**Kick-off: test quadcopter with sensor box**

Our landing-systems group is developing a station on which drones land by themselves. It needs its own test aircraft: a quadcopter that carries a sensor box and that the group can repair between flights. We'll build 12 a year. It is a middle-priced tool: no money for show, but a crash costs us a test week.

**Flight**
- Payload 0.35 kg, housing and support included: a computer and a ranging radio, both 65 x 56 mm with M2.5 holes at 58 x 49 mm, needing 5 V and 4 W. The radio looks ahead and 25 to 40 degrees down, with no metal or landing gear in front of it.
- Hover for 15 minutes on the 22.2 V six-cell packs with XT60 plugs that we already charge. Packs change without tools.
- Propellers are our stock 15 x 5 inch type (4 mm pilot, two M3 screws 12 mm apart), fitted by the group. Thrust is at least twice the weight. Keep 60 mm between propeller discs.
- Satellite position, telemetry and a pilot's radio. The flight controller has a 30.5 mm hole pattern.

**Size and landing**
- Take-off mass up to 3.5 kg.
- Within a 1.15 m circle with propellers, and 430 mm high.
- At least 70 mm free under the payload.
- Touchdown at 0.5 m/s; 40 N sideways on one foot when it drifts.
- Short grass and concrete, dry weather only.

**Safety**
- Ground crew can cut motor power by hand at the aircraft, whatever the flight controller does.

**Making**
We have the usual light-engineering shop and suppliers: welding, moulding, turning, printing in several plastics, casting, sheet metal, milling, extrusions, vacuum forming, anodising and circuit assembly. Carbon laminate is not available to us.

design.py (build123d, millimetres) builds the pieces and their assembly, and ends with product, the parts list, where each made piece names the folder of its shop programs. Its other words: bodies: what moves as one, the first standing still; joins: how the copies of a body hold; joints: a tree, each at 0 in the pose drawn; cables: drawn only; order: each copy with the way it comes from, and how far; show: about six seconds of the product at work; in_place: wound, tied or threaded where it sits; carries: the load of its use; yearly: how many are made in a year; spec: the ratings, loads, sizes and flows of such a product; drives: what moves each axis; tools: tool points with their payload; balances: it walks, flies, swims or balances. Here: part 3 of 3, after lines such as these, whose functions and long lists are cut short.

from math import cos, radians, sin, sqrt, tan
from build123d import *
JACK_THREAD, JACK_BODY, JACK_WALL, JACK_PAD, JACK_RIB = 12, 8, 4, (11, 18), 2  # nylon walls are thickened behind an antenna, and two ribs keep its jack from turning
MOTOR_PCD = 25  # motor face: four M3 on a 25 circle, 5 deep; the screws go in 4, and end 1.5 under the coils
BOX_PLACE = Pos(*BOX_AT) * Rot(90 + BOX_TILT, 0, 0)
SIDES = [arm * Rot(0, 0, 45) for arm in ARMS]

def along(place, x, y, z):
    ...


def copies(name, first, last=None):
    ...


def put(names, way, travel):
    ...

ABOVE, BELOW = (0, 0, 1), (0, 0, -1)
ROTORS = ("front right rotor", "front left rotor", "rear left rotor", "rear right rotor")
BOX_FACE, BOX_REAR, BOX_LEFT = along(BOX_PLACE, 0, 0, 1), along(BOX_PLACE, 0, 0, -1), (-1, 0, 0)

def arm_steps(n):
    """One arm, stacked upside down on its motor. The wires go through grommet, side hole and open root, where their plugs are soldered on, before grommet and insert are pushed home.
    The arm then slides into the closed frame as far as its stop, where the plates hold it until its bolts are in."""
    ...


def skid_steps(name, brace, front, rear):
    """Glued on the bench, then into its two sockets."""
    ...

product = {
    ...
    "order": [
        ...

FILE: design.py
        *[step for n in range(1, 5) for step in arm_steps(n)],
        {"group": "power bay", "steps": [
            {"put": ["Power bay-1"]},
            put(copies("Bay insert", 8), ABOVE, 30),
            {"group": "power supply", "steps": [{"put": ["Power board-1"]}, put(copies("Controller socket", 4), ABOVE, 10)]},
            put("@power supply", ABOVE, 30),
            put(copies("Bay screw", 5, 8), ABOVE, 30),
            {"put": copies("Bay tie", 2), "in_place": "tied"}]},
        put("@power bay", BELOW, 25),
        put(copies("Bay screw", 4), ABOVE, 25),
        {"group": "button boom", "steps": [{"put": ["Boom-1"]}, put("Button head-1", (1, 0, 0), 25), put("Button nut-1", BELOW, 25), put("Safety button-1", (1, 0, 0), 30)]},
        put("@button boom", BELOW, 20),
        put(copies("Boom screw", 2), BELOW, 15),
        put([*copies("Speed controller", 4), "Telemetry radio-1", "Pilot receiver-1"], ABOVE, 25),
        *[put(copies("Motor plug", 3 * n + 1, 3 * n + 3), along(side, 0, -1, 0), 8) for n, side in enumerate(SIDES)],  # they came in on their wires with the arm
        put(copies("Controller plug", 4), ABOVE, 40),
        {"group": "avionics", "steps": [
            {"put": ["Avionics plate-1"]},
            put(copies("Damper", 4) + copies("Deck standoff", 4), ABOVE, 15),
            put(copies("Deck screw", 4), BELOW, 15),
            put("Flight controller-1", ABOVE, 30),
            {"group": "deck", "steps": [
                {"put": ["Receiver deck-1"]},
                put([*copies("Compass standoff", 2), "Satellite receiver-1"], ABOVE, 15),
                put(copies("Compass screw", 2), BELOW, 15),
                put("Compass-1", ABOVE, 10),
                put(copies("Compass screw", 3, 4), ABOVE, 15)]},
            put("@deck", ABOVE, 15),
            put(copies("Deck screw", 5, 8), ABOVE, 15)]},
        put("@avionics", ABOVE, 20),
        put(copies("Avionics screw", 4), ABOVE, 15),
        {"group": "canopy", "steps": [{"put": ["Canopy-1"]}, put("Antenna jack-1", BELOW, 70), put("Jack nut-1", ABOVE, 15), put("Helical antenna-1", ABOVE, 15)]},
        put("@canopy", ABOVE, 60),
        put(copies("Canopy screw", 4), ABOVE, 15),
        *skid_steps("right skid", 1, 1, 4),
        *skid_steps("left skid", 2, 2, 3),
        {"group": "payload", "steps": [
            {"put": ["Battery tray-1"]},
            put(copies("Bracket nut", 4), BELOW, 8),
            put(["Grip pad-1", "Plate grommet-2"], ABOVE, 10),
            put(copies("Board standoff", 4), BELOW, 10),
            put(copies("Board screw", 4), ABOVE, 15),
            {"group": "sensor box", "steps": [
                {"put": ["Sensor back-1"]},
                put(copies("Box insert", 4), BOX_REAR, 10),
                put(copies("Computer insert", 4), BOX_FACE, 10),
                put("Payload computer-1", BOX_FACE, 10),
                put(copies("Radio standoff", 4), BOX_FACE, 20),
                put("Ranging radio-1", BOX_FACE, 15),
                put(copies("Radio screw", 4), BOX_FACE, 15),
                put("Box grommet-1", BOX_FACE, 15),  # on its lead, which is plugged in first
                {"put": ["Box tie-1"], "in_place": "tied"},
                {"group": "sensor front", "steps": [
                    {"put": ["Sensor shell-1"]},
                    put(copies("Box insert", 5, 8), BOX_REAR, 10),
                    {"put": ["Antenna jack-3"], "path": [[JACK_THREAD + 2, 0, 0], along(BOX_PLACE, 0, 0, -30)]},
                    put("Jack nut-3", BOX_LEFT, 15)]},
                put("@sensor front", BOX_FACE, 30),
                put(copies("Box screw", 4), BOX_REAR, 15),
                put("Sensor bracket-1", BOX_REAR, 15),
                put(copies("Web screw", 4), BOX_REAR, 12),
                put("Stop pad-1", (0, 1, 0), 10)]},
            {"put": ["@sensor box"], "path": [[0, 0, 3], [0, -50, 0]]},
            put(copies("Bracket bolt", 4), ABOVE, 15)]},
        put("@payload", BELOW, 50),
        put(copies("Post screw", 5, 8), BELOW, 15),
        {"group": "payload supply", "steps": [{"put": ["Payload board-1"]}, put(copies("Green lamp", 2), ABOVE, 10)]},
        put("@payload supply", BELOW, 20),
        put(copies("Board screw", 5, 8), BELOW, 15),
        put(["Telemetry antenna-1", "Pilot antenna-1"], BELOW, 15),
        put("Link antenna-1", BOX_LEFT, 15),
        put(["Battery-1", "Battery plug-1", "Balance plug-1"], (0, 1, 0), 150),  # with its leads and plugs, as far as the stop pad
        {"put": copies("Battery strap", 2), "in_place": "threaded"},
        put("Power plug-1", BOX_LEFT, 20),
    ],
    "show": [{"light": True, "seconds": 0.5},
             {"move": {name: 360 for name in ROTORS}, "seconds": 1.5},
             {"move": {name: 3600 for name in ROTORS}, "seconds": 4, "steady": True}],
    "spec": {"grams": 3100, "volts": 22.2, "watts": 360, "run_hours": 0.25, "mates": [["Motor base-1", f"PCD {MOTOR_PCD}"]],
             "loads": [{"on": bell, "newtons": 19, "way": [0, 0, 1]} for bell in copies("Motor bell", 4)]},
}
